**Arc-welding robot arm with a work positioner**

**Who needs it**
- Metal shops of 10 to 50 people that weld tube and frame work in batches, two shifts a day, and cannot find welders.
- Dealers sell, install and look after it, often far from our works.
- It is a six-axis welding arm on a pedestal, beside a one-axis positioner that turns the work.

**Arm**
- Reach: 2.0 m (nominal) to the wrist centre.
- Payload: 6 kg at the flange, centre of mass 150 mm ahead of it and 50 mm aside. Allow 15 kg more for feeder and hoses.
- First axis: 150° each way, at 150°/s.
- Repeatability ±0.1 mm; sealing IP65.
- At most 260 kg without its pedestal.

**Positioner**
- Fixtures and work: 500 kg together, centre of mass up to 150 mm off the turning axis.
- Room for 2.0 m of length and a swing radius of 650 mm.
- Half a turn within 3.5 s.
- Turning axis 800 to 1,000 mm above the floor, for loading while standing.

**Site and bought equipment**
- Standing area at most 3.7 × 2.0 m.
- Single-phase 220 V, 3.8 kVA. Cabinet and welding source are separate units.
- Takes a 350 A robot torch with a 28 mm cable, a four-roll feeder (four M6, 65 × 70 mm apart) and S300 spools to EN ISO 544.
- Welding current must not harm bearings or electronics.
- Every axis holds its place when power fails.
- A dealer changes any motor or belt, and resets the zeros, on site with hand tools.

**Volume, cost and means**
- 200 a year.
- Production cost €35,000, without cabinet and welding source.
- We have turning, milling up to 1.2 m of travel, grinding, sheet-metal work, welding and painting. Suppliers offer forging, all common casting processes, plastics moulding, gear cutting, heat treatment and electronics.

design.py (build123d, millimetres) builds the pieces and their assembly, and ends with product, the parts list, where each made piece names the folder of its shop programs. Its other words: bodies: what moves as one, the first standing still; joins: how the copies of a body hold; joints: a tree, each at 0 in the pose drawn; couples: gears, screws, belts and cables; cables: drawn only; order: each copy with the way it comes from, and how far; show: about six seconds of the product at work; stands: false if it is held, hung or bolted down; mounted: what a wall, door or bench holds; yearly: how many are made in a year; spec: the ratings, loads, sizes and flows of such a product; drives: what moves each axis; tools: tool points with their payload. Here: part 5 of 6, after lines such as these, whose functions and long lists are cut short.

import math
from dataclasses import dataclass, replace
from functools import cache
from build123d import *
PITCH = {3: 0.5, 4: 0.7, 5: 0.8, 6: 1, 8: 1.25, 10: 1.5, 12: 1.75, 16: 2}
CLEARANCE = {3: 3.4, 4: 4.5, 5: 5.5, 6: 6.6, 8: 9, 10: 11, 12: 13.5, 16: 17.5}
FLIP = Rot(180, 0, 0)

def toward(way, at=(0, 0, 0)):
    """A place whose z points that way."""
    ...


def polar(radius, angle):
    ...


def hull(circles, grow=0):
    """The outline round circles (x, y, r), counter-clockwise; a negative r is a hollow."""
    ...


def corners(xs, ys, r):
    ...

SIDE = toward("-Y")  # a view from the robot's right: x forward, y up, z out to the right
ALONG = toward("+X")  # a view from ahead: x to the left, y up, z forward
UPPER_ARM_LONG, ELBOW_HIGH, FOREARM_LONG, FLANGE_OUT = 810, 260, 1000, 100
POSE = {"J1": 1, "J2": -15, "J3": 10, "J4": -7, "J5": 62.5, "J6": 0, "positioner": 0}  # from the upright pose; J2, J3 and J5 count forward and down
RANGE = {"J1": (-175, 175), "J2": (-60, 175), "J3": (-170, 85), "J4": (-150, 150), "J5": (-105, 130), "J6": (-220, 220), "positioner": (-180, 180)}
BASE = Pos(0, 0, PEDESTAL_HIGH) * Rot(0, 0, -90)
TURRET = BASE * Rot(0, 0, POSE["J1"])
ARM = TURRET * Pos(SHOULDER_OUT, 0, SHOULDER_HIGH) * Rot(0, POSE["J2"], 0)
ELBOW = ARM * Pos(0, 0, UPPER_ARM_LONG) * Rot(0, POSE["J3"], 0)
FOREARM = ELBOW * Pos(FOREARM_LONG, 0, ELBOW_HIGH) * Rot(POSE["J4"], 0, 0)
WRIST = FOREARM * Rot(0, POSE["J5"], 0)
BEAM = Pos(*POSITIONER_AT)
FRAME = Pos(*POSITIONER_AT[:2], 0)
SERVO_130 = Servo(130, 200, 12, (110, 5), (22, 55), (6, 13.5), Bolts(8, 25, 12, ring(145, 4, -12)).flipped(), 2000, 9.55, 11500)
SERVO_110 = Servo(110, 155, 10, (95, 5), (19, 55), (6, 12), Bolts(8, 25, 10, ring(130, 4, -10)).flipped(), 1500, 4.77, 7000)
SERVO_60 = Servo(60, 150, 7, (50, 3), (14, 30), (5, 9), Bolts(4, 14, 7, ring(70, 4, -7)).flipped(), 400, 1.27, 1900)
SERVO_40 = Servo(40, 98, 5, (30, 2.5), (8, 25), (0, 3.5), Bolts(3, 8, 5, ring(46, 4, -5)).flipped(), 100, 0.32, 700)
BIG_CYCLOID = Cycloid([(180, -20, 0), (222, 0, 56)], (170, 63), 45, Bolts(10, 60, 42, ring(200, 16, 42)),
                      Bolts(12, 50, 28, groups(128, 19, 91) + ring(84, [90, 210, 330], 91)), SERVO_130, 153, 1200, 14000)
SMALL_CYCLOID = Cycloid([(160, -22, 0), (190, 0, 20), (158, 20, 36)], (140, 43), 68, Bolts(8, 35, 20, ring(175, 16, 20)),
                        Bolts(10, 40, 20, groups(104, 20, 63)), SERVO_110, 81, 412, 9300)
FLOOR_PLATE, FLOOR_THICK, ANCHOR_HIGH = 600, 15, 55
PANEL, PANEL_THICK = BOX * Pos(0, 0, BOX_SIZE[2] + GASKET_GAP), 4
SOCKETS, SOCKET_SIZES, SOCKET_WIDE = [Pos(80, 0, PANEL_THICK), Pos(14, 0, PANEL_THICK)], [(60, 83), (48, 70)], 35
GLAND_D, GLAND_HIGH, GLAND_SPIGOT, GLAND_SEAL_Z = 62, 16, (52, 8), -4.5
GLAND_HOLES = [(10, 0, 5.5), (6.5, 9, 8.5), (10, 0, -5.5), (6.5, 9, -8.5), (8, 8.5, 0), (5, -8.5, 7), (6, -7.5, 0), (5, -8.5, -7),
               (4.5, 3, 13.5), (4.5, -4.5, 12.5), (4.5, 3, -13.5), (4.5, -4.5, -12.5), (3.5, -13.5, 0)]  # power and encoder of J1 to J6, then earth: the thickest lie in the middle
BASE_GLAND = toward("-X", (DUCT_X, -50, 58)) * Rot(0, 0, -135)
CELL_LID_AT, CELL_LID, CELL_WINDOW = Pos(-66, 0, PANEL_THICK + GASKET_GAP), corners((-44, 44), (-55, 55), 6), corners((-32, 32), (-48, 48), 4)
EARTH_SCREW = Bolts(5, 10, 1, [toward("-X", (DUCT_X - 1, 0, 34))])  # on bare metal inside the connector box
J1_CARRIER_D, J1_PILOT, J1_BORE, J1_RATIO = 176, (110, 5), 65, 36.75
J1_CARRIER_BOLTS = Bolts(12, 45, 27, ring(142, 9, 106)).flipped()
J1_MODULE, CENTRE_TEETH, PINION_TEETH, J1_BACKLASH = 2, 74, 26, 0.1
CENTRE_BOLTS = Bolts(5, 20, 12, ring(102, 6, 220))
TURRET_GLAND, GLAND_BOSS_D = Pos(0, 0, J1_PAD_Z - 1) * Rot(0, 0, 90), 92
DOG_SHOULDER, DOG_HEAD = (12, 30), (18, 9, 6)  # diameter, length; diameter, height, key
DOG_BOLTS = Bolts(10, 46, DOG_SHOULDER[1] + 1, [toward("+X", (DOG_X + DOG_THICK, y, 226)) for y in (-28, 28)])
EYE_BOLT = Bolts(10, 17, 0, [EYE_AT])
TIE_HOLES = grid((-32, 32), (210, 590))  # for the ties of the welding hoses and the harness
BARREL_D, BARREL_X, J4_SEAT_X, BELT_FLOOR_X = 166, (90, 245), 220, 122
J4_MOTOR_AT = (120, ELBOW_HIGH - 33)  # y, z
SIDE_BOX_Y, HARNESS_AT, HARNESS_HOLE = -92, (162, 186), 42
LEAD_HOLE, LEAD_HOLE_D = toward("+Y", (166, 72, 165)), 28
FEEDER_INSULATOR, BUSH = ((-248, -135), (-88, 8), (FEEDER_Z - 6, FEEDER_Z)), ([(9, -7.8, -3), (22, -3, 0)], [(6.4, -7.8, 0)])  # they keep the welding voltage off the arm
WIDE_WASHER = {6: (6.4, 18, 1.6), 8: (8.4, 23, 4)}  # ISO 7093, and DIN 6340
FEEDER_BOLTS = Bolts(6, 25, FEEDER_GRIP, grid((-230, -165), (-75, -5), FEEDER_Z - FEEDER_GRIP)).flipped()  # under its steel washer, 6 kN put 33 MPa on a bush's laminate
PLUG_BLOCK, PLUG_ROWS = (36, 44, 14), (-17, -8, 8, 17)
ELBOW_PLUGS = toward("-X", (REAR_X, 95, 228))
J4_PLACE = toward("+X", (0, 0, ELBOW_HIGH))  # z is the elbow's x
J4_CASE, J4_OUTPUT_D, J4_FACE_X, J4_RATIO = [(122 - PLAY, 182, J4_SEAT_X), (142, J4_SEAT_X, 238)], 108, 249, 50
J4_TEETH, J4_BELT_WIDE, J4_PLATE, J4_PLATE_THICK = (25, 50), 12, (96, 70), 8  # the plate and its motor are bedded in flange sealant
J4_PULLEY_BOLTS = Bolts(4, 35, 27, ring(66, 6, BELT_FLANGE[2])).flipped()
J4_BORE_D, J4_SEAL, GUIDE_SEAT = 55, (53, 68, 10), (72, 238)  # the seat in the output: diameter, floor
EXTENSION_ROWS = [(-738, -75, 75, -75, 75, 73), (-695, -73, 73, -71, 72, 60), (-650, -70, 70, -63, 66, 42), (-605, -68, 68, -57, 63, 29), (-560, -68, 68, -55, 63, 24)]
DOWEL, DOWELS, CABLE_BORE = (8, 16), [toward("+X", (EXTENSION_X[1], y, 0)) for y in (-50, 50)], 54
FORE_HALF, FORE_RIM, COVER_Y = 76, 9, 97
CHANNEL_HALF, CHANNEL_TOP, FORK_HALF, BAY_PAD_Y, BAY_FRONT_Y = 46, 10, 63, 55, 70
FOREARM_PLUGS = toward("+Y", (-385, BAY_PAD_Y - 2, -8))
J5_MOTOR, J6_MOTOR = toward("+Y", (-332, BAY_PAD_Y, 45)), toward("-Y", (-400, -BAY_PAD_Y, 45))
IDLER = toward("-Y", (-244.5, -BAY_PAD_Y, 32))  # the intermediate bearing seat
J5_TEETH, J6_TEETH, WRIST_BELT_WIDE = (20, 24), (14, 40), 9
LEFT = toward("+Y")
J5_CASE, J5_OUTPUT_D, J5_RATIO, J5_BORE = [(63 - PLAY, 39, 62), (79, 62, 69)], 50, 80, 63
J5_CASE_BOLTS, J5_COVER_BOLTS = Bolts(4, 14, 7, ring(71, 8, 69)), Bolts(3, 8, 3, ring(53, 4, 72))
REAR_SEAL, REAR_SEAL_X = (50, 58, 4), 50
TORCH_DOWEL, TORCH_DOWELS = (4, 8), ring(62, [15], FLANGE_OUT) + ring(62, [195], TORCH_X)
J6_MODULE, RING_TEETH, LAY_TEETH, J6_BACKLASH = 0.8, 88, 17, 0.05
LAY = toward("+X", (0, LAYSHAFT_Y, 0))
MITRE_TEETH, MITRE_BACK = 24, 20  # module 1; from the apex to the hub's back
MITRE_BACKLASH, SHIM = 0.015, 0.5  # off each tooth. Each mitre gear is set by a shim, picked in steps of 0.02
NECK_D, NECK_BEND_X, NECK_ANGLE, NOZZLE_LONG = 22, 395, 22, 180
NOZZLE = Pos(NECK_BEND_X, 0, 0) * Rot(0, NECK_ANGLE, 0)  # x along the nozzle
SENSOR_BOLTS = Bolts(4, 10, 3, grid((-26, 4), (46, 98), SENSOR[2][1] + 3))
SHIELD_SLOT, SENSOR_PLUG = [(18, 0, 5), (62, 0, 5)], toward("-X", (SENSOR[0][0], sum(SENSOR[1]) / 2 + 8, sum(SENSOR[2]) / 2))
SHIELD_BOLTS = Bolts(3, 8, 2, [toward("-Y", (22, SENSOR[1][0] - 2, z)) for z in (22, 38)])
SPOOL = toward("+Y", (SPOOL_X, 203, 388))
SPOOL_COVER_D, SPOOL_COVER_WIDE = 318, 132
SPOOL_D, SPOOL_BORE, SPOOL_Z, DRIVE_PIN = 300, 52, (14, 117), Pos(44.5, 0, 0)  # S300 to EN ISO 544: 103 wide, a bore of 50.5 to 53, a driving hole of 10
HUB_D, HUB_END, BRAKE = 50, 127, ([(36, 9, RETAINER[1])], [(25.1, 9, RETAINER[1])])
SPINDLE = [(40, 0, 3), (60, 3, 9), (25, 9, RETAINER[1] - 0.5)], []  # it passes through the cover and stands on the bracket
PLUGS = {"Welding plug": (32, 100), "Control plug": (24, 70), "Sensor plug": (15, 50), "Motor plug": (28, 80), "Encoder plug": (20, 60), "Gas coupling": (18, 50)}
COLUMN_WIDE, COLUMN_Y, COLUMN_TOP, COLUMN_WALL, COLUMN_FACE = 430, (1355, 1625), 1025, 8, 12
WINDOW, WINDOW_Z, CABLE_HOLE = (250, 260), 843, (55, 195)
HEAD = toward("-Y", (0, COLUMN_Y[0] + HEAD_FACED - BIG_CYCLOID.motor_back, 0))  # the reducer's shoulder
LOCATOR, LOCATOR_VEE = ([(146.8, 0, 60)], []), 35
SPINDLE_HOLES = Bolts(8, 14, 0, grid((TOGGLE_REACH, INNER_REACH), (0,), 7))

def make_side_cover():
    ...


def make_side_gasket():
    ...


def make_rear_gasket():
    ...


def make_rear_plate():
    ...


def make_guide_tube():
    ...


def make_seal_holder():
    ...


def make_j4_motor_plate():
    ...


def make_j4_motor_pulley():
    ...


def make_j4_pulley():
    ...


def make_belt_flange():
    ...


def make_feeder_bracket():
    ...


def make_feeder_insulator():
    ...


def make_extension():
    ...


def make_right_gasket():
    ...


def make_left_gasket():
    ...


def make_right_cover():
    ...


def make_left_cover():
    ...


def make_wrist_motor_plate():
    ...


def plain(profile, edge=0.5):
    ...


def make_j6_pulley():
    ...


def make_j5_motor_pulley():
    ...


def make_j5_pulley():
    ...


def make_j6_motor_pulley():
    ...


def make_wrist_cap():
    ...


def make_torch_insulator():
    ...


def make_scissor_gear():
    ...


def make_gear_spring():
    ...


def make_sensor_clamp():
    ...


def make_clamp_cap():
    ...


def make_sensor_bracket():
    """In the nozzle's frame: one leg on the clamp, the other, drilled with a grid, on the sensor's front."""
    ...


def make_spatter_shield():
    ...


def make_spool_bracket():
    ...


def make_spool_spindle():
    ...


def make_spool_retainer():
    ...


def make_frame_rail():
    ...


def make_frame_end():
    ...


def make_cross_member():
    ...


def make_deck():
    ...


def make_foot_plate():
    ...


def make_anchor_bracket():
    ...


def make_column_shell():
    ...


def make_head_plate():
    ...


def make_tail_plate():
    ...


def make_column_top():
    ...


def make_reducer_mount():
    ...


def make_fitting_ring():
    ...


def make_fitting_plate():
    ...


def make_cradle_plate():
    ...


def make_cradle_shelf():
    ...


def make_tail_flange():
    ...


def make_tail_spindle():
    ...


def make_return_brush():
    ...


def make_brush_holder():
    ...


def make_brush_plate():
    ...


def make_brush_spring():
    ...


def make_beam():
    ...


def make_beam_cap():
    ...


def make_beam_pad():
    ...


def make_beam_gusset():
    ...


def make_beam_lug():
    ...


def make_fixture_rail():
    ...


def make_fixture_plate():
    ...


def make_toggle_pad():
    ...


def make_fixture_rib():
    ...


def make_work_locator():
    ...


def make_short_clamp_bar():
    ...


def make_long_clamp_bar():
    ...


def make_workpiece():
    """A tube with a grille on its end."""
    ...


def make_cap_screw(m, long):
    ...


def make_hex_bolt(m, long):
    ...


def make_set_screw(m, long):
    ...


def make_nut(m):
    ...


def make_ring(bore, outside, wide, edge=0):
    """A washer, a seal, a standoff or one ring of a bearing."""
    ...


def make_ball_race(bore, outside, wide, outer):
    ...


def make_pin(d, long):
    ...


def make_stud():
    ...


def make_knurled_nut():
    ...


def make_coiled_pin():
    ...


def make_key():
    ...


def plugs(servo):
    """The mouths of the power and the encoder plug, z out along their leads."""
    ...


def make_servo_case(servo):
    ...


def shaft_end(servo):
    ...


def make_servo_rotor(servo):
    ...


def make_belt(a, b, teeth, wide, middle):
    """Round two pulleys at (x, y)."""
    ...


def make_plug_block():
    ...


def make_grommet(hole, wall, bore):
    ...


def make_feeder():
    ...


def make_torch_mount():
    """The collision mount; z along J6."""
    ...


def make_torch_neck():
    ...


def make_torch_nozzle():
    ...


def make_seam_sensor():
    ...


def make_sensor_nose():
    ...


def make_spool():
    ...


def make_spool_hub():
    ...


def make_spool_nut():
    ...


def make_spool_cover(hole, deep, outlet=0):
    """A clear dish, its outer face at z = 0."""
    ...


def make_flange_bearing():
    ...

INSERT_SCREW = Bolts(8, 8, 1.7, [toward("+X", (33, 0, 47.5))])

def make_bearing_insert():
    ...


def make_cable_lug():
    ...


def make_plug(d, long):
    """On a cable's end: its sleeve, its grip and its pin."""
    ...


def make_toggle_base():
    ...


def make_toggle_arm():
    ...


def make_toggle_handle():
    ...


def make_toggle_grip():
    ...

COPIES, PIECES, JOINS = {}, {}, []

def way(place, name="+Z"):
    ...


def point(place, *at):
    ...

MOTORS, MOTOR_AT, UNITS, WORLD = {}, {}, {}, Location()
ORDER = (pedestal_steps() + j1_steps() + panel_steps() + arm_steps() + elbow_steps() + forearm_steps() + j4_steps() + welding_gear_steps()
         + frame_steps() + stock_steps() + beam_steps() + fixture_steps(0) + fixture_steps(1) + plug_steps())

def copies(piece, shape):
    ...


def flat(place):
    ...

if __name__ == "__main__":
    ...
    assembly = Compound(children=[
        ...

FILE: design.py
        *copies("Scissor gear", make_scissor_gear()),  # Scissor gear
        *copies("Gear spring", make_gear_spring()),  # Gear spring
        *copies("Coiled pin", make_coiled_pin()),  # Coiled pin
        *copies("Wrist cap", make_wrist_cap()),  # Wrist cap
        *copies("Sealing cap", make_pin(26, 4)),  # Sealing cap
        *copies("Rear lip seal", make_ring(*REAR_SEAL, 0.5)),  # Rear lip seal
        *copies("Front lip seal", make_ring(70, 80, 7, 0.5)),  # Front lip seal
        *copies("Bearing 6809 inner ring", make_ball_race(45, 58, 7, False)),  # Bearing 6809 inner ring
        *copies("Bearing 6809 outer ring", make_ball_race(45, 58, 7, True)),  # Bearing 6809 outer ring
        *copies("Key", make_key()),  # Key
        *copies("J6 pulley", make_j6_pulley()),  # J6 pulley
        *copies("J5 pulley", make_j5_pulley()),  # J5 pulley
        *copies("Servo 40 case", make_servo_case(SERVO_40)),  # Servo 40 case
        *copies("Servo 40 rotor", make_servo_rotor(SERVO_40)),  # Servo 40 rotor
        *copies("Wrist motor plate", make_wrist_motor_plate()),  # Wrist motor plate
        *copies("J5 motor pulley", make_j5_motor_pulley()),  # J5 motor pulley
        *copies("J6 motor pulley", make_j6_motor_pulley()),  # J6 motor pulley
        *copies("Plug block", make_plug_block()),  # Plug block
        *copies("J5 belt", make_belt(flat(J5_MOTOR), (0, 0), J5_TEETH, WRIST_BELT_WIDE, -81)),  # J5 belt
        *copies("J6 wrist belt", make_belt(flat(IDLER), (0, 0), J6_TEETH, WRIST_BELT_WIDE, 82.5)),  # J6 wrist belt
        *copies("J6 motor belt", make_belt(flat(J6_MOTOR), flat(IDLER), J6_TEETH, WRIST_BELT_WIDE, 70.5)),  # J6 motor belt
        *copies("Left gasket", make_left_gasket()),  # Left gasket
        *copies("Left cover", make_left_cover()),  # Left cover
        *copies("Right gasket", make_right_gasket()),  # Right gasket
        *copies("Right cover", make_right_cover()),  # Right cover
        *copies("Dowel 8x16", make_pin(*DOWEL)),  # Dowel 8x16
        *copies("Extension", make_extension()),  # Extension
        *copies("Servo 60 case", make_servo_case(SERVO_60)),  # Servo 60 case
        *copies("Servo 60 rotor", make_servo_rotor(SERVO_60)),  # Servo 60 rotor
        *copies("J4 motor pulley", make_j4_motor_pulley()),  # J4 motor pulley
        *copies("Lead grommet", make_grommet(LEAD_HOLE_D, 9, 23)),  # Lead grommet
        *copies("Harness grommet", make_grommet(HARNESS_HOLE, 12, 36)),  # Harness grommet
        *copies("J4 pulley", make_j4_pulley()),  # J4 pulley
        *copies("Belt flange", make_belt_flange()),  # Belt flange
        *copies("J4 motor plate", make_j4_motor_plate()),  # J4 motor plate
        *copies("J4 belt", make_belt(J4_MOTOR_AT, (0, ELBOW_HIGH), J4_TEETH, J4_BELT_WIDE, 102.5)),  # J4 belt
        *copies("Rear gasket", make_rear_gasket()),  # Rear gasket
        *copies("Rear plate", make_rear_plate()),  # Rear plate
        *copies("Guide tube", make_guide_tube()),  # Guide tube
        *copies("Seal holder", make_seal_holder()),  # Seal holder
        *copies("Side gasket", make_side_gasket()),  # Side gasket
        *copies("Side cover", make_side_cover()),  # Side cover
        *copies("Torch insulator", make_torch_insulator()),  # Torch insulator
        *copies("Dowel 4x8", make_pin(*TORCH_DOWEL)),  # Dowel 4x8
        *copies("Torch mount", make_torch_mount()),  # Torch mount
        *copies("Torch neck", make_torch_neck()),  # Torch neck
        *copies("Torch nut", make_ring(NECK_D, 34, 38, 1.5)),  # Torch nut
        *copies("Torch nozzle", make_torch_nozzle()),  # Torch nozzle
        *copies("Sensor clamp", make_sensor_clamp()),  # Sensor clamp
        *copies("Clamp cap", make_clamp_cap()),  # Clamp cap
        *copies("Seam sensor", make_seam_sensor()),  # Seam sensor
        *copies("Sensor nose", make_sensor_nose()),  # Sensor nose
        *copies("Spatter shield", make_spatter_shield()),  # Spatter shield
        *copies("Feeder bracket", make_feeder_bracket()),  # Feeder bracket
        *copies("Feeder insulator", make_feeder_insulator()),  # Feeder insulator
        *copies("Insulating bush", plain(BUSH, 0.2)),  # Insulating bush
        *copies("Wire feeder", make_feeder()),  # Wire feeder
        *copies("Sensor bracket", make_sensor_bracket()),  # Sensor bracket
        *copies("Spool bracket", make_spool_bracket()),  # Spool bracket
        *copies("Spool cover back", make_spool_cover(SPINDLE[0][0][0] + 0.4, SPOOL_COVER_WIDE / 2, 16)),  # Spool cover back
        *copies("Spool spindle", make_spool_spindle()),  # Spool spindle
        *copies("Stud M8x50", make_stud()),  # Stud M8x50
        *copies("Spool retainer", make_spool_retainer()),  # Spool retainer
        *copies("Knurled nut M8", make_knurled_nut()),  # Knurled nut M8
        *copies("Spool brake", plain(BRAKE)),  # Spool brake
        *copies("Spool hub", make_spool_hub()),  # Spool hub
        *copies("Spool nut", make_spool_nut()),  # Spool nut
        *copies("Wire spool", make_spool()),  # Wire spool
        *copies("Welding wire", make_ring(190, 240, 93)),  # Welding wire
        *copies("Spool cover lid", make_spool_cover(CLEARANCE[8], SPOOL_COVER_WIDE / 2)),  # Spool cover lid
        *copies("Frame rail", make_frame_rail()),  # Frame rail
        *copies("Frame end", make_frame_end()),  # Frame end
        *copies("Cross member", make_cross_member()),  # Cross member
        *copies("Foot plate", make_foot_plate()),  # Foot plate
        *copies("Anchor bracket", make_anchor_bracket()),  # Anchor bracket
        *copies("Deck", make_deck()),  # Deck
        *copies("Column shell", make_column_shell()),  # Column shell
        *copies("Head plate", make_head_plate()),  # Head plate
        *copies("Column top", make_column_top()),  # Column top
        *copies("Tail plate", make_tail_plate()),  # Tail plate
        *copies("Tail flange", make_tail_flange()),  # Tail flange
        *copies("Tail spindle", make_tail_spindle()),  # Tail spindle
        *copies("Brush holder", make_brush_holder()),  # Brush holder
        *copies("Brush plate", make_brush_plate()),  # Brush plate
        *copies("Return brush", make_return_brush()),  # Return brush
        *copies("Brush spring", make_brush_spring()),  # Brush spring
        *copies("Cable lug", make_cable_lug()),  # Cable lug
        *copies("Reducer mount", make_reducer_mount()),  # Reducer mount
        *copies("Fitting ring", make_fitting_ring()),  # Fitting ring
        *copies("Fitting plate", make_fitting_plate()),  # Fitting plate
        *copies("Flange bearing", make_flange_bearing()),  # Flange bearing
        *copies("Bearing insert", make_bearing_insert()),  # Bearing insert
        *copies("Cradle plate", make_cradle_plate()),  # Cradle plate
        *copies("Cradle shelf", make_cradle_shelf()),  # Cradle shelf
        *copies("Beam", make_beam()),  # Beam
        *copies("Beam cap", make_beam_cap()),  # Beam cap
        *copies("Beam pad", make_beam_pad()),  # Beam pad
        *copies("Beam gusset", make_beam_gusset()),  # Beam gusset
        *copies("Beam lug", make_beam_lug()),  # Beam lug
        *copies("Fixture rail", make_fixture_rail()),  # Fixture rail
        *copies("Fixture plate", make_fixture_plate()),  # Fixture plate
        *copies("Toggle pad", make_toggle_pad()),  # Toggle pad
        *copies("Fixture rib", make_fixture_rib()),  # Fixture rib
        *copies("Work locator", make_work_locator()),  # Work locator
        *copies("Workpiece", make_workpiece()),  # Workpiece
        *copies("Toggle base", make_toggle_base()),  # Toggle base
        *copies("Toggle arm", make_toggle_arm()),  # Toggle arm
        *copies("Toggle handle", make_toggle_handle()),  # Toggle handle
        *copies("Toggle grip", make_toggle_grip()),  # Toggle grip
        *copies("Short clamp bar", make_short_clamp_bar()),  # Short clamp bar
        *copies("Long clamp bar", make_long_clamp_bar()),  # Long clamp bar
        *copies("Welding plug", make_plug(*PLUGS["Welding plug"])),  # Welding plug
        *copies("Control plug", make_plug(*PLUGS["Control plug"])),  # Control plug
        *copies("Sensor plug", make_plug(*PLUGS["Sensor plug"])),  # Sensor plug
        *copies("Motor plug", make_plug(*PLUGS["Motor plug"])),  # Motor plug
        *copies("Encoder plug", make_plug(*PLUGS["Encoder plug"])),  # Encoder plug
        *copies("Gas coupling", make_plug(*PLUGS["Gas coupling"])),  # Gas coupling
        *copies("Washer M12", make_ring(13, 24, 2.5)),  # Washer M12
        *copies("Nut M12", make_nut(12)),  # Nut M12
        *copies("Screw M5x20", make_cap_screw(5, 20)),  # Screw M5x20
        *copies("Screw M10x75", make_cap_screw(10, 75)),  # Screw M10x75
        *copies("Screw M12x45", make_cap_screw(12, 45)),  # Screw M12x45
        *copies("Set screw M6x6", make_set_screw(6, 6)),  # Set screw M6x6
        *copies("Set screw M6x16", make_set_screw(6, 16)),  # Set screw M6x16
        *copies("Bolt M12x40", make_hex_bolt(12, 40)),  # Bolt M12x40
        *copies("Screw M8x25", make_cap_screw(8, 25)),  # Screw M8x25
        *copies("Set screw M10x10", make_set_screw(10, 10)),  # Set screw M10x10
        *copies("Screw M3x6", make_cap_screw(3, 6)),  # Screw M3x6
        *copies("Screw M4x5", make_cap_screw(4, 5)),  # Screw M4x5
        *copies("Screw M4x8", make_cap_screw(4, 8)),  # Screw M4x8
        *copies("Screw M5x10", make_cap_screw(5, 10)),  # Screw M5x10
        *copies("Screw M5x12", make_cap_screw(5, 12)),  # Screw M5x12
        *copies("Screw M5x16", make_cap_screw(5, 16)),  # Screw M5x16
        *copies("Screw M10x60", make_cap_screw(10, 60)),  # Screw M10x60
        *copies("Screw M6x25", make_cap_screw(6, 25)),  # Screw M6x25
        *copies("Screw M10x45", make_cap_screw(10, 45)),  # Screw M10x45
        *copies("Screw M12x50", make_cap_screw(12, 50)),  # Screw M12x50
        *copies("Screw M8x35", make_cap_screw(8, 35)),  # Screw M8x35
        *copies("Screw M5x30", make_cap_screw(5, 30)),  # Screw M5x30
        *copies("Screw M10x40", make_cap_screw(10, 40)),  # Screw M10x40
        *copies("Screw M4x12", make_cap_screw(4, 12)),  # Screw M4x12
        *copies("Screw M3x20", make_cap_screw(3, 20)),  # Screw M3x20
        *copies("Screw M4x35", make_cap_screw(4, 35)),  # Screw M4x35
        *copies("Set screw M4x4", make_set_screw(4, 4)),  # Set screw M4x4
        *copies("Screw M3x8", make_cap_screw(3, 8)),  # Screw M3x8
        *copies("Set screw M3x5", make_set_screw(3, 5)),  # Set screw M3x5
        *copies("Screw M4x16", make_cap_screw(4, 16)),  # Screw M4x16
        *copies("Screw M6x35", make_cap_screw(6, 35)),  # Screw M6x35
        *copies("Screw M6x80", make_cap_screw(6, 80)),  # Screw M6x80
        *copies("Screw M4x14", make_cap_screw(4, 14)),  # Screw M4x14
        *copies("Screw M4x20", make_cap_screw(4, 20)),  # Screw M4x20
        *copies("Screw M4x10", make_cap_screw(4, 10)),  # Screw M4x10
        *copies("Screw M8x20", make_cap_screw(8, 20)),  # Screw M8x20
        *copies("Wide washer M6", make_ring(*WIDE_WASHER[6])),  # Wide washer M6
        *copies("Wide washer M8", make_ring(*WIDE_WASHER[8])),  # Wide washer M8
        *copies("Screw M8x60", make_cap_screw(8, 60)),  # Screw M8x60
        *copies("Screw M12x30", make_cap_screw(12, 30)),  # Screw M12x30
        *copies("Screw M10x25", make_cap_screw(10, 25)),  # Screw M10x25
        *copies("Screw M8x16", make_cap_screw(8, 16)),  # Screw M8x16
        *copies("Screw M10x55", make_cap_screw(10, 55)),  # Screw M10x55
        *copies("Set screw M8x8", make_set_screw(8, 8)),  # Set screw M8x8
        *copies("Screw M8x45", make_cap_screw(8, 45)),  # Screw M8x45
        *copies("Screw M12x40", make_cap_screw(12, 40)),  # Screw M12x40
        *copies("Screw M16x45", make_cap_screw(16, 45)),  # Screw M16x45
        *copies("Screw M10x30", make_cap_screw(10, 30)),  # Screw M10x30
        *copies("Nut M8", make_nut(8)),  # Nut M8
        *copies("Bolt M8x100", make_hex_bolt(8, 100)),  # Bolt M8x100
        *copies("Bolt M8x110", make_hex_bolt(8, 110)),  # Bolt M8x110
        *copies("Screw M6x12", make_cap_screw(6, 12)),  # Screw M6x12
        *copies("Bolt M8x70", make_hex_bolt(8, 70)),  # Bolt M8x70
    ])

# ================================================================ The product
WHITE, BLACK, RED, STEEL = "#f1f0ec paint", "black paint", "#c4161c paint", "mild steel S235"

MADE = [
    (STEEL, BLACK, "Floor plate, Post, Gusset, Top plate, Zero plate, Zero tab, Spool bracket, Sensor bracket, Box front, Box shell, Box frame, Connector plate, Cell lid, "
                   "Frame rail, Frame end, Cross member, Foot plate, Anchor bracket, Reducer mount, Cradle plate, Cradle shelf, Tail flange, Tail spindle, Beam, Beam cap, Beam pad, Beam gusset, Beam lug"),
    (STEEL, RED, "Column shell, Head plate, Tail plate, Column top"),
    (STEEL, "#77746c paint", "Deck"),
    (STEEL, "#38322f paint", "Fixture rail, Fixture plate, Toggle pad, Fixture rib"),
    ("structural steel S355", "#38322f paint", "Short clamp bar, Long clamp bar"),
    ("structural steel S355", BLACK, "Feeder bracket, Spatter shield"),
    (STEEL, "zinc steel", "J4 motor plate, Wrist motor plate, Belt flange, Spool retainer"),
    (STEEL, "steel", "Fitting ring, Fitting plate"),
    ("steel C45", "blackened steel", "Stop pin, Stop block, Elbow stop block, J1 cable tube, Guide tube, Idler shaft, Cross shaft, Layshaft spacer, Trunnion"),
    ("steel C45", "steel", "Work locator"),
    ("wear steel 450 HB", BLACK, "Stop dog"),
    ("alloy steel 42CrMo4", "steel", "Centre gear, J1 pinion, Ring gear, Scissor gear, Layshaft, Tool flange"),
    ("ductile iron", BLACK, "Base"),
    ("ductile iron", WHITE, "Turret, Upper arm"),
    ("aluminium A356", WHITE, "Elbow, Side cover, Extension, Forearm, Left cover, Right cover, Wrist housing"),
    ("aluminium 6061-T6", WHITE, "Rear plate, Wrist cap"),
    ("aluminium 6061-T6", BLACK, "Sensor clamp, Clamp cap"),
    ("aluminium 6061-T6", "anodised aluminium", "J4 pulley, J4 motor pulley, J5 pulley, J5 motor pulley, J6 pulley, J6 motor pulley, Idler pulley, Seal holder"),
    ("aluminium 6061-T6", "aluminium", "Bearing seat, Spool spindle"),
    ("phenolic laminate", "#6b4a2b plastic", "Brush holder, Brush plate, Feeder insulator"),
    ("phenolic laminate", "#b9b5aa plastic", "Torch insulator"),
    ("acetal (POM)", "black plastic", "J1 liner"),
    ("rubber NBR", "black rubber", "Cell pad, Gasket, Box gasket, Cell gasket, Left gasket, Right gasket, Rear gasket, Side gasket"),
    ("copper", "copper", "Return brush"),
    ("spring steel", "steel", "Brush spring, Gear spring"),
    ("FR4", "green plastic", "Battery board"),
]
for material, finish, names in MADE:
    for name in names.split(", "):
        PIECES[name] = {"folder": name.lower().replace(" ", "_"), "material": material, "finish": finish}


def buy(what, *parts, material="steel"):
    """Each part of a unit: its name, finish, grams, and the screws that go into it."""
    for name, finish, grams, *bolts in parts:
        PIECES[name] = {"bought": what, "finish": finish, "material": material, "grams": round(grams, 1), **({"threads": bolts[0]} if bolts else {})}


for unit in (SERVO_130, SERVO_110, SERVO_60, SERVO_40):
    buy(f"AC servo motor, {unit.frame} frame, 220 V {unit.watts} W, {unit.torque} N m, with 24 V brake and 17-bit absolute encoder", (f"Servo {unit.frame} case", BLACK, 0.75 * unit.grams),
        (f"Servo {unit.frame} rotor", "steel", 0.25 * unit.grams, *[shaft_end(unit).threads(20)] * (unit.frame > 100)))
for size, unit in (("Large", BIG_CYCLOID), ("Small", SMALL_CYCLOID)):
    buy(f"cycloidal reducer with main bearings and input gear, ratio {unit.ratio}, {unit.rated} N m", (f"{size} reducer case", WHITE, 0.42 * unit.grams),
        (f"{size} reducer output", "steel", 0.58 * unit.grams, unit.output_bolts.threads()), (f"{size} input gear", "steel", 550))
buy(f"hollow cycloidal reducer with main bearings, ratio {J1_RATIO}, 980 N m", ("J1 reducer case", BLACK, 9500), ("J1 reducer carrier", "steel", 8300, J1_CARRIER_BOLTS.threads()),
    ("J1 reducer input", "steel", 1700, CENTRE_BOLTS.threads()))
J4_RATED, J5_RATED = 43, 29
buy(f"large-bore strain wave reducer with crossed roller bearing and mounting flange, size 32, bore {J4_BORE_D}, ratio {J4_RATIO}, {J4_RATED} N m", ("J4 reducer case", "steel", 1500), ("J4 reducer output", "steel", 2000),
    ("J4 wave generator", "blackened steel", 1300, J4_PULLEY_BOLTS.threads()))
buy(f"cup-type strain wave reducer with crossed roller bearing and input shaft with a flat, size 17, high torque, ratio {J5_RATIO}, {J5_RATED} N m", ("J5 reducer case", WHITE, 380, J5_COVER_BOLTS.threads()),
    ("J5 reducer output", "steel", 200), ("J5 wave generator", "steel", 100), ("J5 input cover", "aluminium", 60))
buy("crossed roller bearing 60 x 90 x 13", ("Crossed roller inner ring", "steel", 140), ("Crossed roller outer ring", "steel", 190))
buy("ball bearing 6816 C3, 80 x 100 x 10", ("Bearing 6816 inner ring", "steel", 55), ("Bearing 6816 outer ring", "steel", 95))
buy("ball bearing 6809-2RS, 45 x 58 x 7", ("Bearing 6809 inner ring", "steel", 14), ("Bearing 6809 outer ring", "steel", 26))
PIECES.update({f"Bearing {size} {part} ring": {"bought": f"BEARING {size}"} for size in (688, 608, 6000) for part in ("inner", "outer")})
buy("flange bearing unit UCF210, self-aligning", ("Flange bearing", "#2f4f3f paint", 1700), ("Bearing insert", "steel", 600, INSERT_SCREW.threads(6.3)))
buy(f"mitre gear, module 1, {MITRE_TEETH} teeth, hardened, ground and lapped in pairs, bore 8, with a pin hole in its hub", ("Mitre gear", "steel", 18))
buy("parallel key DIN 6885 A 2 x 2 x 10", ("Key", "steel", 0.3))
buy("spring pin ISO 8752 3 x 16", ("Spring pin", "blackened steel", 0.6))
buy("shoulder screw ISO 7379 12 x 30, class 12.9", ("Shoulder screw", "blackened steel", 52,
    [{"male": True, "d": DOG_BOLTS.m, "pitch": PITCH[DOG_BOLTS.m], "from": [0, 0, -DOG_SHOULDER[1]], "to": [0, 0, -DOG_BOLTS.length]}]))
buy("washer ISO 7093 M6", ("Wide washer M6", "zinc steel", 2.8))
buy("hardened clamping washer DIN 6340 M8", ("Wide washer M8", "blackened steel", 11))
buy("coiled spring pin ISO 8750 2 x 12", ("Coiled pin", "steel", 0.2), material="spring steel")
buy(f"shim ring 8 x 12 x {SHIM}", ("Mitre shim", "steel", 0.2))
buy(f"shim ring 20 x 26 x {SHIM}", ("Layshaft shim", "steel", 0.8))
buy("polyurethane buffer 18 x 20 x 10, 95 Shore A", ("Stop buffer", "black rubber", 4.3), material="TPU")
buy("split cable gland with spigot and strain relief, for 13 leads, IP65", ("Harness gland", "black plastic", 90), material="PA6")
buy("plug block with four keyed pairs of plugs, 250 V 5 A, IP67", ("Plug block", "black plastic", 35), material="PA6")
buy("insulating shoulder bush for M6, of laminate", ("Insulating bush", "#6b4a2b plastic", 1.6), material="phenolic laminate")
for name, what, grams in (("J1 lip seal", "lip seal 65 x 80 x 8", 22), ("Rear lip seal", "lip seal 50 x 58 x 4", 5), ("Front lip seal", "lip seal 70 x 80 x 7", 12),
                          ("J4 lip seal", "lip seal 53 x 68 x 10", 20), ("Cross shaft seal", "lip seal 8 x 18 x 5", 2), ("Sealing cap", "sealing cap 26 x 4", 4),
                          ("Harness grommet", f"cable grommet for a hole of {HARNESS_HOLE}", 14), ("Lead grommet", f"cable grommet for a hole of {LEAD_HOLE_D}", 6),
                          ("J4 belt", "toothed belt HTD 440-5M-12", 22), ("J5 belt", "toothed belt HTD 780-5M-9", 28),
                          ("J6 wrist belt", "toothed belt HTD 630-5M-9", 23), ("J6 motor belt", "toothed belt HTD 450-5M-9", 16)):
    buy(what, (name, "black rubber", grams), material="rubber NBR")
buy("anchor stud M12, the part above the floor", ("Anchor stud", "zinc steel", 50, [{"male": True, "d": 12, "pitch": PITCH[12], "from": [0, 0, 0], "to": [0, 0, ANCHOR_HIGH]}]))
buy("eye bolt DIN 580 M10", ("Eye bolt", "zinc steel", 110, [{"male": True, "d": 10, "pitch": PITCH[10], "from": [0, 0, 0], "to": [0, 0, -EYE_BOLT.length]}]))
buy("heavy-duty connector, size 10 B, bulkhead housing with 42-pole keyed insert, 250 V 10 A", ("Socket", "grey paint", 210), material="aluminium")
buy("heavy-duty connector, size 6 B, bulkhead housing with 24-pole keyed insert", ("Encoder socket", "grey paint", 160), material="aluminium")
buy("lithium cell ER14505, 3.6 V, with leads and plug", ("Lithium cell", "#1f6fc0 plastic", 19))
buy("four-roll wire feeder with 24 V 80 W motor and gas valve", ("Wire feeder", BLACK, 5500, FEEDER_BOLTS.threads(14)), material="aluminium")
buy("MIG robot torch, 350 A, 22 degree neck, with collision mount", ("Torch mount", "#8d8272 paint", 750), ("Torch neck", "black plastic", 480), ("Torch nut", "brass", 120), ("Torch nozzle", "brass", 130), material="brass")
buy("laser seam sensor, 24 V 5 W", ("Seam sensor", "#a81420 paint", 380, SENSOR_BOLTS.threads(9) + SHIELD_BOLTS.threads(8)), ("Sensor nose", BLACK, 40), material="aluminium")
HUB_THREAD = {"d": HUB_D, "pitch": 2, "from": [0, 0, SPOOL_Z[1]], "to": [0, 0, HUB_END - 3]}
buy("spool hub 50 with spring-loaded friction brake, 1 N m, driving pin and nut", ("Spool brake", "zinc steel", 180), ("Spool hub", "black plastic", 170, [{"male": True, **HUB_THREAD}]),
    ("Spool nut", "black plastic", 25, [{"male": False, **HUB_THREAD}]), material="PA6-GF30")
buy("spool S300 of welding wire 1.2", ("Wire spool", "black plastic", 700), ("Welding wire", "copper", 12000))
buy("clear cover for a D300 spool", ("Spool cover back", "clear", 390), ("Spool cover lid", "clear", 390), material="PC")
buy("the work: a steel tube 159 x 4.5 with a grille", ("Workpiece", "blackened steel", 4700))
PIECES["Workpiece"]["prop"] = True
PIECES["Screw M4x10"]["finish"] = "zinc steel"
buy("welding cable plug 35-50, 400 A", ("Welding plug", "black rubber", 130), material="brass")
buy("keyed round plug, 7 poles, 50 V 10 A", ("Control plug", "black plastic", 60), material="PA6")
buy("round plug M12, 8 poles, X-coded", ("Sensor plug", "black plastic", 25), material="PA6")
buy("keyed power plug M23, 6 poles, 630 V 28 A", ("Motor plug", "black plastic", 110), material="PA6")
buy("keyed signal plug M17, 12 poles", ("Encoder plug", "black plastic", 45), material="PA6")
buy("quick coupling for a gas hose", ("Gas coupling", "brass", 30), material="brass")
buy("twin saddle clip, 2 x 14.5", ("Cell clip", "zinc steel", 12))
buy("ring terminal 4 mm2, M5", ("Earth terminal", "copper", 2), material="copper")
buy("cable lug 50 mm2, M8", ("Cable lug", "copper", 35), material="copper")
buy("toggle clamp, 2 kN", ("Toggle base", "zinc steel", 130), ("Toggle arm", "zinc steel", 120, SPINDLE_HOLES.threads(14)), ("Toggle handle", "zinc steel", 50),
    ("Toggle grip", "#c8202a plastic", 25))

# Cap screws are of class 12.9 and set with thread locker; grease plugs and the screws that reach into grease or a sealed room have thread sealant.
for size in ("M4x16", "M8x35", "M10x40", "M12x50"):  # painted with the arm
    PIECES[f"Screw {size}"]["finish"] = WHITE

BODIES = {"ground": []}
for name, laid in COPIES.items():
    for k, (body, _) in enumerate(laid):
        BODIES.setdefault(body, []).append(f"{name}-{k + 1}")


def hinge(name, on, moves, place, axis="+Z"):
    span = {"range": [limit - POSE[name] for limit in RANGE[name]]} if name in RANGE else {}
    return {"name": name, "type": "hinge", "on": on, "moves": moves, "at": point(place), "axis": way(place, axis), **span}


JOINTS = [
    hinge("J1", "ground", "turret", TURRET * Pos(0, 0, 165)), hinge("J2", "turret", "upper arm", ARM * Pos(0, -100, 0), "+Y"), hinge("J3", "upper arm", "elbow", ELBOW * Pos(0, -115, 0), "+Y"),
    hinge("J4", "elbow", "forearm", ELBOW * Pos(J4_SEAT_X, 0, ELBOW_HIGH), "+X"), hinge("J5", "forearm", "wrist", WRIST, "+Y"), hinge("J6", "wrist", "flange", WRIST * Pos(75, 0, 0), "+X"),
    hinge("positioner", "ground", "beam", BEAM * HEAD), {**hinge("spool", "turret", "spool", TURRET * SPOOL * Pos(0, 0, 60)), "holds_by": ["Spool brake-1", "Spool hub-1"]},
    hinge("J1 centre gear", "turret", "J1 centre gear", TURRET * Pos(0, 0, 217)), hinge("J4 input", "elbow", "J4 input", ELBOW * J4_PLACE * Pos(0, 0, 200)),
    hinge("J5 input", "forearm", "J5 input", FOREARM * LEFT * Pos(0, 0, 52)), hinge("J6 layshaft", "wrist", "J6 layshaft", WRIST * LAY * Pos(0, 0, 34)),
    hinge("J6 cross shaft", "wrist", "J6 cross shaft", WRIST * SIDE * Pos(0, 0, 66)), hinge("J6 idler", "forearm", "J6 idler", FOREARM * IDLER),
    *(hinge(f"{axis} rotor", on, f"{axis} rotor", MOTOR_AT[axis]) for axis, on in zip(RANGE, ("turret", "turret", "elbow", "elbow", "forearm", "forearm", "ground"))),
    {"name": "work", "type": "slide", "on": "beam", "moves": "work", "at": point(COPIES["Workpiece"][0][1]), "axis": way(BEAM, "-Y"), "range": [0, LOCATOR[0][0][2] - 1],
     "comes_out": True, "after": {"positioner": 75}, "holds_by": ["Bolt M8x100-1", "Workpiece-1"]},
]


def couple(follows, drive, between, **how):
    return {"follows": follows, "drive": drive, "between": between, **how}


COUPLES = [
    couple("J1 centre gear", "J1", UNITS["J1"], ratio=-J1_RATIO, unit=True), couple("J1 rotor", "J1 centre gear", ["J1 pinion-1", "Centre gear-1"], ratio=CENTRE_TEETH / PINION_TEETH),
    couple("J2 rotor", "J2", UNITS["J2"], ratio=-BIG_CYCLOID.ratio, unit=True), couple("J3 rotor", "J3", UNITS["J3"], ratio=SMALL_CYCLOID.ratio, unit=True),
    couple("J4 input", "J4", UNITS["J4"], ratio=-J4_RATIO, unit=True), couple("J4 rotor", "J4 input", ["J4 motor pulley-1", "J4 pulley-1"], belt="J4 belt-1"),
    couple("J5 input", "J5", UNITS["J5"], ratio=-J5_RATIO, unit=True), couple("J5 rotor", "J5 input", ["J5 motor pulley-1", "J5 pulley-1"], belt="J5 belt-1"),
    couple("J6 layshaft", "J6", ["Layshaft-1", "Ring gear-1"], ratio=-RING_TEETH / LAY_TEETH), couple("J6 cross shaft", "J6 layshaft", ["Mitre gear-1", "Mitre gear-2"], ratio=-1),
    # The cross shaft rides on the wrist and its belt on the forearm, so J5 adds its own angle to the belt's travel; "with" in the drives says so
    couple("J6 idler", "J6 cross shaft", ["Idler pulley-1", "J6 pulley-1"], belt="J6 wrist belt-1"), couple("J6 rotor", "J6 idler", ["J6 motor pulley-1", "Idler pulley-1"], belt="J6 motor belt-1"),
    couple("positioner rotor", "positioner", UNITS["positioner"], ratio=BIG_CYCLOID.ratio, unit=True),
]


def drive(axis, motor, ratio, efficiency, most, speed, **more):
    """Rated: the motor's torque through the gearing, or what the gearing bears."""
    rated = min(motor.torque * ratio * efficiency, most)
    return {"joint": axis, "by": MOTORS[axis], "rated": round(rated, 1), "peak": round(2 * rated, 1), "speed": speed, "brake": True, **more}


DRIVES = [
    drive("J1", SERVO_130, J1_RATIO * CENTRE_TEETH / PINION_TEETH, 0.75, 980, 172), drive("J2", SERVO_130, BIG_CYCLOID.ratio, 0.8, BIG_CYCLOID.rated, 117),
    drive("J3", SERVO_110, SMALL_CYCLOID.ratio, 0.8, SMALL_CYCLOID.rated, 259), drive("J4", SERVO_60, J4_RATIO * J4_TEETH[1] / J4_TEETH[0], 0.7, J4_RATED, 294),
    drive("J5", SERVO_40, J5_RATIO * J5_TEETH[1] / J5_TEETH[0], 0.7, J5_RATED, 294), drive("J6", SERVO_40, RING_TEETH / LAY_TEETH * (J6_TEETH[1] / J6_TEETH[0]) ** 2, 0.8, 12, 427, **{"with": "J5"}),
    drive("positioner", SERVO_130, BIG_CYCLOID.ratio, 0.8, BIG_CYCLOID.rated, 70),
]


def run(body, place, *points):
    return [(body, (place * Pos(*p)).position) for p in points]


def headings(path):
    ways = [(b[1] - a[1]).normalized() for a, b in zip(path, path[1:])]
    return [(a + b).normalized() for a, b in zip(ways[:1] + ways, ways + ways[-1:])]


def carried(path, side, angle=0, twist=0):
    """The path of a lead that starts so far aside of a bundle's middle, and so far round it, while the bundle twists by so many degrees."""
    off, out = side.length, []
    for k, ((body, at), ahead) in enumerate(zip(path, headings(path))):
        side = (side - ahead * side.dot(ahead)).normalized()
        out.append((body, at + side.rotate(Axis((0, 0, 0), ahead), angle + twist * k / (len(path) - 1)) * off))
    return out


def beside(path, off, angle):
    """The path of a lead that lies so far from the middle of a bundle."""
    ahead = headings(path)[0]
    return carried(path, ahead.cross(Vector(0.1, 0.2, 1)).rotate(Axis((0, 0, 0), ahead), angle).normalized() * off)


def coil(centre, radius, angles, low, high):
    """A turn of slack on the floor, which J1 takes up; its end rises over its start."""
    return [(centre[0] + polar(radius, a)[0], centre[1] + polar(radius, a)[1], high if a > 300 else low) for a in angles]


def cable(d, path, finish="black rubber"):
    return {"d": d, "finish": finish, "through": [[body, [round(v, 1) for v in at], [round(v, 3) for v in ahead]] for (body, at), ahead in zip(path, headings(path))]}


def into(body, mouth, straight=14):
    return run(body, mouth, (0, 0, straight), (0, 0, 0))


def floor_plug(name, k):
    return into("ground", COPIES[name][k][1] * FLIP, 60)


# The middle of the harness, each from the base's gland: round the connector box, so that its plate can be laid aside; and round the base and up through J1
SERVICE_LOOP = run("ground", BASE, (-200, -50, 58), *((-213 - v, -9 - u * 41 / 45, 40 + u * 18 / 45) for u, v in (polar(45, a) for a in range(0, 91, 18))), (-258, 19, 29.5),
                   *((-258, 50 + polar(43, a)[0], 68 + polar(43, a)[1]) for a in range(-90, 91, 45)))
SLACK_TURN = (run("ground", BASE, (-190, -50, 58), (-172, -50, 58), (-140, -41, 50), (-112, -15, 36), (-90, 24, 26), *((*polar(96, 135 - a), 22 + a / 7) for a in range(0, 301, 30)),
                  (-84, 26, 68), (-57, 45, 71), (-24, 39, 81), (-5, 17, 100), (0, 2, 134), (0, 0, 170)) + run("turret", TURRET, (0, 0, 215), (0, 0, 250)))
GLAND_X = [Plane(place).x_dir for place in (BASE * BASE_GLAND, TURRET * TURRET_GLAND)]
LAID_TWIST = 720 + (carried(SLACK_TURN, GLAND_X[0])[-1][1] - SLACK_TURN[-1][1]).get_signed_angle(GLAND_X[1], Vector(0, 0, 1))  # the leads' lay, which makes them equally long


def from_gland(path, hole, twist=0):
    """The path of the lead in that hole of the base's gland, on either side of it."""
    (_, u, v), outward = GLAND_HOLES[hole], round(headings(path)[0].dot(Plane(BASE * BASE_GLAND).z_dir))
    return carried(path, GLAND_X[0] * math.hypot(u, v), outward * math.degrees(math.atan2(v, u)), twist)


def socket(k, place):
    """Out of the back of the power (0) or the encoder socket (1), and round the service loop."""
    back = BASE * PANEL * SOCKETS[k] * Pos(0, (10 - 2 * k) * (2.5 - place), -16)
    loop = from_gland(SERVICE_LOOP, 2 * place + k)[::-1]
    x, y, z = point(back.inverse(), *loop[0][1])
    r = min(-z, 40)
    return run("ground", back, *((u - r, y * (u - r) / x, z * v / r) for u, v in (polar(r, a) for a in (0, 15, 35, 60, 85)))) + loop


def up_j1(hole):
    """From that hole of the base's gland round the slack turn, up the cable tube, and out of the turret's gland."""
    _, u, v = GLAND_HOLES[hole]
    return from_gland(SLACK_TURN, hole, LAID_TWIST) + run("turret", TURRET * TURRET_GLAND, (u, -v, 4), (u, -v, GLAND_HIGH), (u, -v, GLAND_HIGH + 5))


def plugged(body, block, row, end):
    """Into one end of a plug block."""
    return into(body, block * toward("+X" if end > 0 else "-X", (end * PLUG_BLOCK[0] / 2, PLUG_ROWS[row], PLUG_BLOCK[2] / 2)), 10)


SHOULDER_LOOP = (run("turret", TURRET, (-4, -41, 328), (-10, -95, 332), (4, -170, 320), (56, -238, 330))
                 + run("upper arm", ARM, (-32, -260, 0), (-6, -242, 85), (0, -220, 155), (0, -214, 230)))
EARTH_TAIL = run("ground", BASE * EARTH_SCREW.seats[0], (20, 0, 1.5), (31, 0, 2), (44, 3, 12))
TUNNEL = run("upper arm", ARM, (0, -219, 360), (0, -212, 490))
ELBOW_LOOP = (run("upper arm", ARM, (0, -202, 590), (0, -226, 668), (0, -252, 765))
              + run("elbow", ELBOW, (10, -255, 34), (78, -238, 105), (125, -211, 150), (152, -172, 176), (162, -125, 186), (162, -100, 186)))
THROUGH_ELBOW = run("elbow", ELBOW, (163, -55, 182), (165, 0, 170), (166, 50, 165), (166, 68, 165), (166, 84, 165))
TO_THE_PLUGS = run("elbow", ELBOW, (152, 110, 160), (112, 132, 156), (78, 146, 176))
J4_BORE = run("elbow", ELBOW, (58, 0, ELBOW_HIGH), (78, 0, ELBOW_HIGH), (230, 0, ELBOW_HIGH)) + run("forearm", FOREARM, (-680, 0, 0), (-560, 0, 0))
MOTOR_BODY = dict(zip(RANGE, ("turret", "turret", "elbow", "elbow", "forearm", "forearm", "ground")))
MOTOR_LEADS = {"J1": (SERVO_130, 10, 6.5), "J2": (SERVO_130, 10, 6.5), "J3": (SERVO_110, 8, 5), "J4": (SERVO_60, 6, 5), "J5": (SERVO_40, 4.5, 4.5), "J6": (SERVO_40, 4.5, 4.5)}  # power, encoder
LAST_LEG = {
    "J1": lambda k: run("turret", TURRET, (2, 20, 324), (-15, 85, 400 + 50 * k), (-85, 110 + 10 * k, 420 + 50 * k), (-175, 40, 425 + 50 * k), (-210, -90, 410 + 55 * k), (-190, -165, 392 + 45 * k), (-128, -182, 384 + 56 * k)),
    "J2": lambda k: run("turret", TURRET, (-6, 14, 330), (-8, 30, 450), (20, 60 + 30 * k, 545), (75, 85 + 50 * k, 582), (135, 94 + 56 * k, 570)),
    "J3": lambda k: run("elbow", ELBOW, (156, 108, 164), (128, 116, 158), (92, 94, 144), (64, 58, 120), (58, 42 + 20 * k, 84), (88 - 20 * k, 54 + 40 * k, 64),
                        (128 - 34 * k, 62 + 44 * k, 52 - 8 * k), (145 - 38 * k, 63 + 45 * k, 22 - 6 * k)),
    "J4": lambda k: run("elbow", ELBOW, (174 + 14 * k, 108, 150), (198 + 40 * k, 119, 147)),
    "J5": lambda k: run("forearm", FOREARM, (-352, 63 + 6 * k, 8), (-372, 64 + 6 * k, 24), (-380, 54, 34 + 10 * k), (-372, 30, 36 + 10 * k), (-368, -14, 40 + 10 * k)),
    "J6": lambda k: run("forearm", FOREARM, (-344, 66 + 6 * k, -6), (-356, 72 + 2 * k, 20 + 6 * k), (-400, 70, 36 + 10 * k), (-422, 58, 50 - 10 * k), (-429, 44, 50 - 10 * k)),
}


def motor_leads(axis, k):
    """The power (0) or the encoder lead (1), from its socket to its motor; those of the wrist in three lengths."""
    index, (unit, *sizes) = list(MOTOR_LEADS).index(axis), MOTOR_LEADS[axis]
    turn, mouth, row = 2 * index + k, MOTOR_AT[axis] * plugs(unit)[k], 2 * (index - 4) + k
    path = socket(k, index) + up_j1(turn)
    if index >= 2:
        path += run("turret", Location(path[-1][1], TURRET.orientation), (0, -2, 12)) + beside(SHOULDER_LOOP + TUNNEL + ELBOW_LOOP + THROUGH_ELBOW + TO_THE_PLUGS * (index > 3), 7.5, 45 * turn)
    last = LAST_LEG[axis](k) + into(MOTOR_BODY[axis], mouth, 2.5 * sizes[k] if index < 4 else 6)
    if index < 4:
        return [cable(sizes[k], path + last)]
    rear, front, z = ELBOW * ELBOW_PLUGS, FOREARM * FOREARM_PLUGS, 50 - 6 * row
    through = (run("elbow", ELBOW, (48, 54, 238 - PLUG_ROWS[row] / 2), (30, 30, 252 - PLUG_ROWS[row] / 3)) + beside(J4_BORE, 19, 25 * turn - 150)
               + run("forearm", FOREARM, (-500, 20, z - 16), (-462, 24, z), (-440, 34, z), (-428, 50, z - 2), (-430, 62 + 2 * row, z - 22)))
    return [cable(sizes[k], path + plugged("elbow", rear, row, 1)), cable(sizes[k], plugged("elbow", rear, row, -1)[::-1] + through + plugged("forearm", front, row, -1)),
            cable(sizes[k], plugged("forearm", front, row, 1)[::-1] + last)]


UP_THE_ARM = (run("upper arm", ARM, (-25, -285, -20), (-18, -280, 110), (-10, -286, 297), (-10, -286, 474), (-10, -288, 590), (-30, -335, 665), (-70, -372, 769), (-120, -338, 900))
              + run("elbow", ELBOW, (-215, -228, 168), (-310, -195, 215), (-352, -122, 243)))
DOWN_IN_FRONT = run("ground", WORLD, (-247, -170, 690), (-215, -190, 503), (-164, -200, 339), (-150, -210, 178), (-187, -200, 74), (-222, -90, 30), (-230, 110, 24), (-232, 235, 24),
                    (-270, 345, 18), *coil((-440, 300), 130, range(90, 361, 45), 7, 26))
DOWN_BEHIND = run("ground", WORLD, (-240, -90, 680), (-215, -50, 507), (-175, -30, 329), (-180, 60, 170), (-165, 260, 45), (-150, 480, 25), *coil((-290, 760), 140, range(0, 361, 45), 25, 66))
HANK = run("upper arm", Pos(-302, -84, 775) * Rot(0, 0, -50), *((polar(48, a)[0], a / 40, -polar(92, a)[1]) for a in range(0, 1441, 45)))  # the sensor lead's spare length
FEEDER_TAIL = [toward("-X", (-215, -70 + 18 * k, 255 - 14 * (k % 2))) for k in range(3)]  # weld current, gas and control
SENSOR_LEAD = (into("flange", WRIST * NOZZLE * SENSOR_PLUG * Pos(0, 0, 34), 22)[::-1]
               + run("wrist", WRIST, (210, 85, 86), (102, 75, 82), (0, 25, 62)) + run("forearm", FOREARM, (-50, -20, 60), (-220, -45, 84), (-420, -55, 84), (-588, -62, 60))
               + run("elbow", ELBOW, (260, -70, 325), (222, -118, 312), (215, -130, 243), (205, -150, 205), (130, -185, 190), (-60, -215, 160)))


def positioner_lead(k):
    column = run("ground", FRAME, (0, 1480 + 50 * k, 680), (8 * k, 1500 + 20 * k, 330), (18 * k - 9, 1580, 205), (18 * k - 9, COLUMN_Y[1] + 20, CABLE_HOLE[1] - 8), (25 * k - 15, 1720, 80))
    return cable(MOTOR_LEADS["J2"][1 + k], into("ground", MOTOR_AT["positioner"] * plugs(SERVO_130)[k], 40)[::-1] + column + floor_plug(("Motor plug", "Encoder plug")[k], 0))


def arm_tie(z):
    """Through two holes of the upper arm's outer wall, round the harness inside and the hoses outside."""
    x = TIE_HOLES[-1].position.X
    half = [(0.6 * x, -190), (x, -212), (x, -236), (x, -262), (x, -286), (0.6 * x, -307)]
    return cable(3, run("upper arm", ARM, (-1, -313, z), *((-a, y, z) for a, y in half[::-1]), *((a, y, z) for a, y in half), (1, -313, z)), "black plastic")


def forearm_tie():
    """It holds the sensor's lead on the extension."""
    _, y0, y1, z0, z1, r = EXTENSION_ROWS[-1]
    line = hull(corners((y0, y1), (z0, z1), r), 3).outer_wire()
    return cable(3, run("forearm", FOREARM * ALONG * Pos(0, 0, -585), *(line @ (k / 32.1) for k in range(33))), "black plastic")


def tine_tie():
    """Round the left tine and its cover."""
    line = hull(corners((FORK_HALF - 2, COVER_Y), (-31, 70), 8), 3).outer_wire()
    return cable(3, run("forearm", FOREARM * ALONG * Pos(0, 0, -112), *(line @ (k / 32.1) for k in range(33))), "black plastic")


def cell_lead(k, side):
    """From a cell to its plug on the battery board; both leads leave the cell's sleeve at one end."""
    x = (1 - 2 * k) * 7.3 + side
    return cable(1.2, run("ground", BASE * PANEL * CELL_LID_AT, (x, 5.5, -8), (x, 4, -16), (x, 8, -24), (x, 16, -22), (x, 17, -13)), "red plastic" if side < 0 else "black plastic")


# Supply: the cabinet, which is left out, takes 220 V at 3.8 kVA. It holds seven servo drivers on one 310 V link, 24 V at 10 A for the brakes and the
# sensor, a relay for each brake, and the two-channel stop circuit, which cuts the link, drops the brakes and ends the arc.
# Power socket, one lead a motor with U, V, W, earth and the brake's pair. Each phase of J1 to J3 takes two of its 10 A contacts, which makes 39 in use.
# The earths meet on the socket's frame, which a wire of 4 mm2 joins to the base's earth screw, and that to the upper arm's; turret, elbow and forearm are earthed through their motors.
#   J1 and J2: drivers 1 and 2, 10 A (20 peak), 2.5 mm2, brake 0.9 A. J3: driver 3, 6 A (12 peak), 1.5 mm2, brake 0.7 A.
#   J4: driver 4, 2.8 A (5.6 peak), 0.75 mm2, brake 0.3 A. J5 and J6: drivers 5 and 6, 1.1 A (2.2 peak), 0.3 mm2, brake 0.25 A.
# Encoder socket, one screened lead a motor: 5 V at 0.1 A and the data pair from its driver, and 3.6 V from the two cells, through the battery board's diodes and its 100 mA fuse.
# Positioner: driver 7, 10 A (20 peak), by a power and an encoder lead of its own; the power lead's earth serves the frame.
# Welding source, also left out: 350 A through the feeder and the torch cable to the wire, and back from the work through the bare faces of locator, fixture, beam and cradle,
# the tail spindle and the brush. Feeder, torch and brush are insulated from the arm and the frame.
# Its control lead carries 24 V at 4 A for the feeder's motor and gas valve, and the collision mount's contact, which lies in the stop circuit.
# The gas runs at 15 l/min through the hose, the feeder's valve and the torch cable to the nozzle. All are bought, and their bores are left undrawn
# Seam sensor: 24 V at 0.2 A and its data, in one lead to the cabinet.
# A lead's cores are drawn as one cable, and the leads are potted in the elbow's grommets and where they enter the forearm's motor bay
CABLES = [
    *(lead for axis in MOTOR_LEADS for k in (0, 1) for lead in motor_leads(axis, k)), positioner_lead(0), positioner_lead(1),
    cable(32, SHOULDER_LOOP + TUNNEL + ELBOW_LOOP),  # the harness's sleeve
    cable(3.5, EARTH_TAIL + run("ground", BASE, (-229, 42, 25), (-234, 10, 19), (-235, -22, 28), (-229, -38, 43)) + from_gland(SERVICE_LOOP[:2], -1)[::-1] + up_j1(-1) + SHOULDER_LOOP[:5]
          + run("upper arm", ARM, (-18, -218, 20), (-10, -184, 30), (-20, -167, 30), (-32, -165.5, 30)), "#7fae2b plastic"),  # earth, from the base to the upper arm
    cable(5, run("elbow", ELBOW, (-172, -84, 372), (-190, -112, 364), (-222, -126, 330), (-224, -112, 290), (-205, -84, 268))),  # the feeder's motor
    cable(4, run("flange", WRIST, (172, 0, 27), (186, -8, 32), (186, -30, 22), (166, -38, 6), (146, -35, 0), (140, -27, 0))),  # the collision mount's contact
    *(arm_tie(p.position.Y) for p in TIE_HOLES[:2]), forearm_tie(), tine_tie(),
    cable(3.5, EARTH_TAIL + run("ground", BASE, (-218, 80, 36), (-222, 104, 70), (-222, 80, 108), (-228, 0, 116), (-240, -72, 104), (-272, -96, 74), (-291, -93, 68), (-300.4, -93, 68)),
          "#7fae2b plastic"),  # earth, from the base to the power socket's frame
    *(cell_lead(k, side) for k in (0, 1) for side in (1, -1)),
    *(cable(1.2, run("ground", BASE * PANEL * Pos(side, side, 0), (-54, 33, -9), (-58, 31, -20), (-88, 5, -25), (-80, -35, -25), (-40, -42, -25), (-6, -20, -25), (2, -14, -19), (2, -14, -12)), finish)
      for side, finish in ((-1, "red plastic"), (1, "black plastic"))),  # from the battery board to the encoder socket, with slack for the lid
    cable(28, run("elbow", ELBOW, (-35, 0, ELBOW_HIGH)) + J4_BORE + run("forearm", FOREARM, (-450, 0, -9), (-340, 0, -20), (-220, 0, -10), (-110, 0, 4), (-55, 0, 2), (-8, 0, -12))
          + run("wrist", WRIST, (52, 0, 0), (85, 0, 0)) + run("flange", WRIST, (170, 0, 0))),  # the torch cable: current, gas and the wire's liner
    cable(18, floor_plug("Welding plug", 0)[::-1] + DOWN_BEHIND[::-1] + UP_THE_ARM + into("elbow", ELBOW * FEEDER_TAIL[0], 70)),
    cable(10, floor_plug("Gas coupling", 0)[::-1] + beside(DOWN_BEHIND[::-1] + UP_THE_ARM, 15, 0) + into("elbow", ELBOW * FEEDER_TAIL[1], 70)),
    cable(11, floor_plug("Control plug", 0)[::-1] + DOWN_IN_FRONT[::-1] + beside(UP_THE_ARM, 15, 200) + into("elbow", ELBOW * FEEDER_TAIL[2], 70)),
    cable(8, SENSOR_LEAD + beside(UP_THE_ARM[-4::-1], 14, 90) + HANK + beside(DOWN_BEHIND, 14, 90) + floor_plug("Sensor plug", 0)),

    cable(8, run("turret", TURRET * SPOOL, (62, -108, 50), (60, -147, 46), (50, -186, 26), (20, -203, -25)) + run("upper arm", ARM, (-75, -12, 241), (-100, -105, 246), (-130, -262, 293), (-150, -356, 381),
          (-170, -390, 553), (-210, -334, 747)) + run("elbow", ELBOW, (-330, -230, 39), (-400, -133, 135), (-395, -30, 235), (-320, 0, ELBOW_HIGH), (-262, 0, ELBOW_HIGH))),  # the wire's conduit
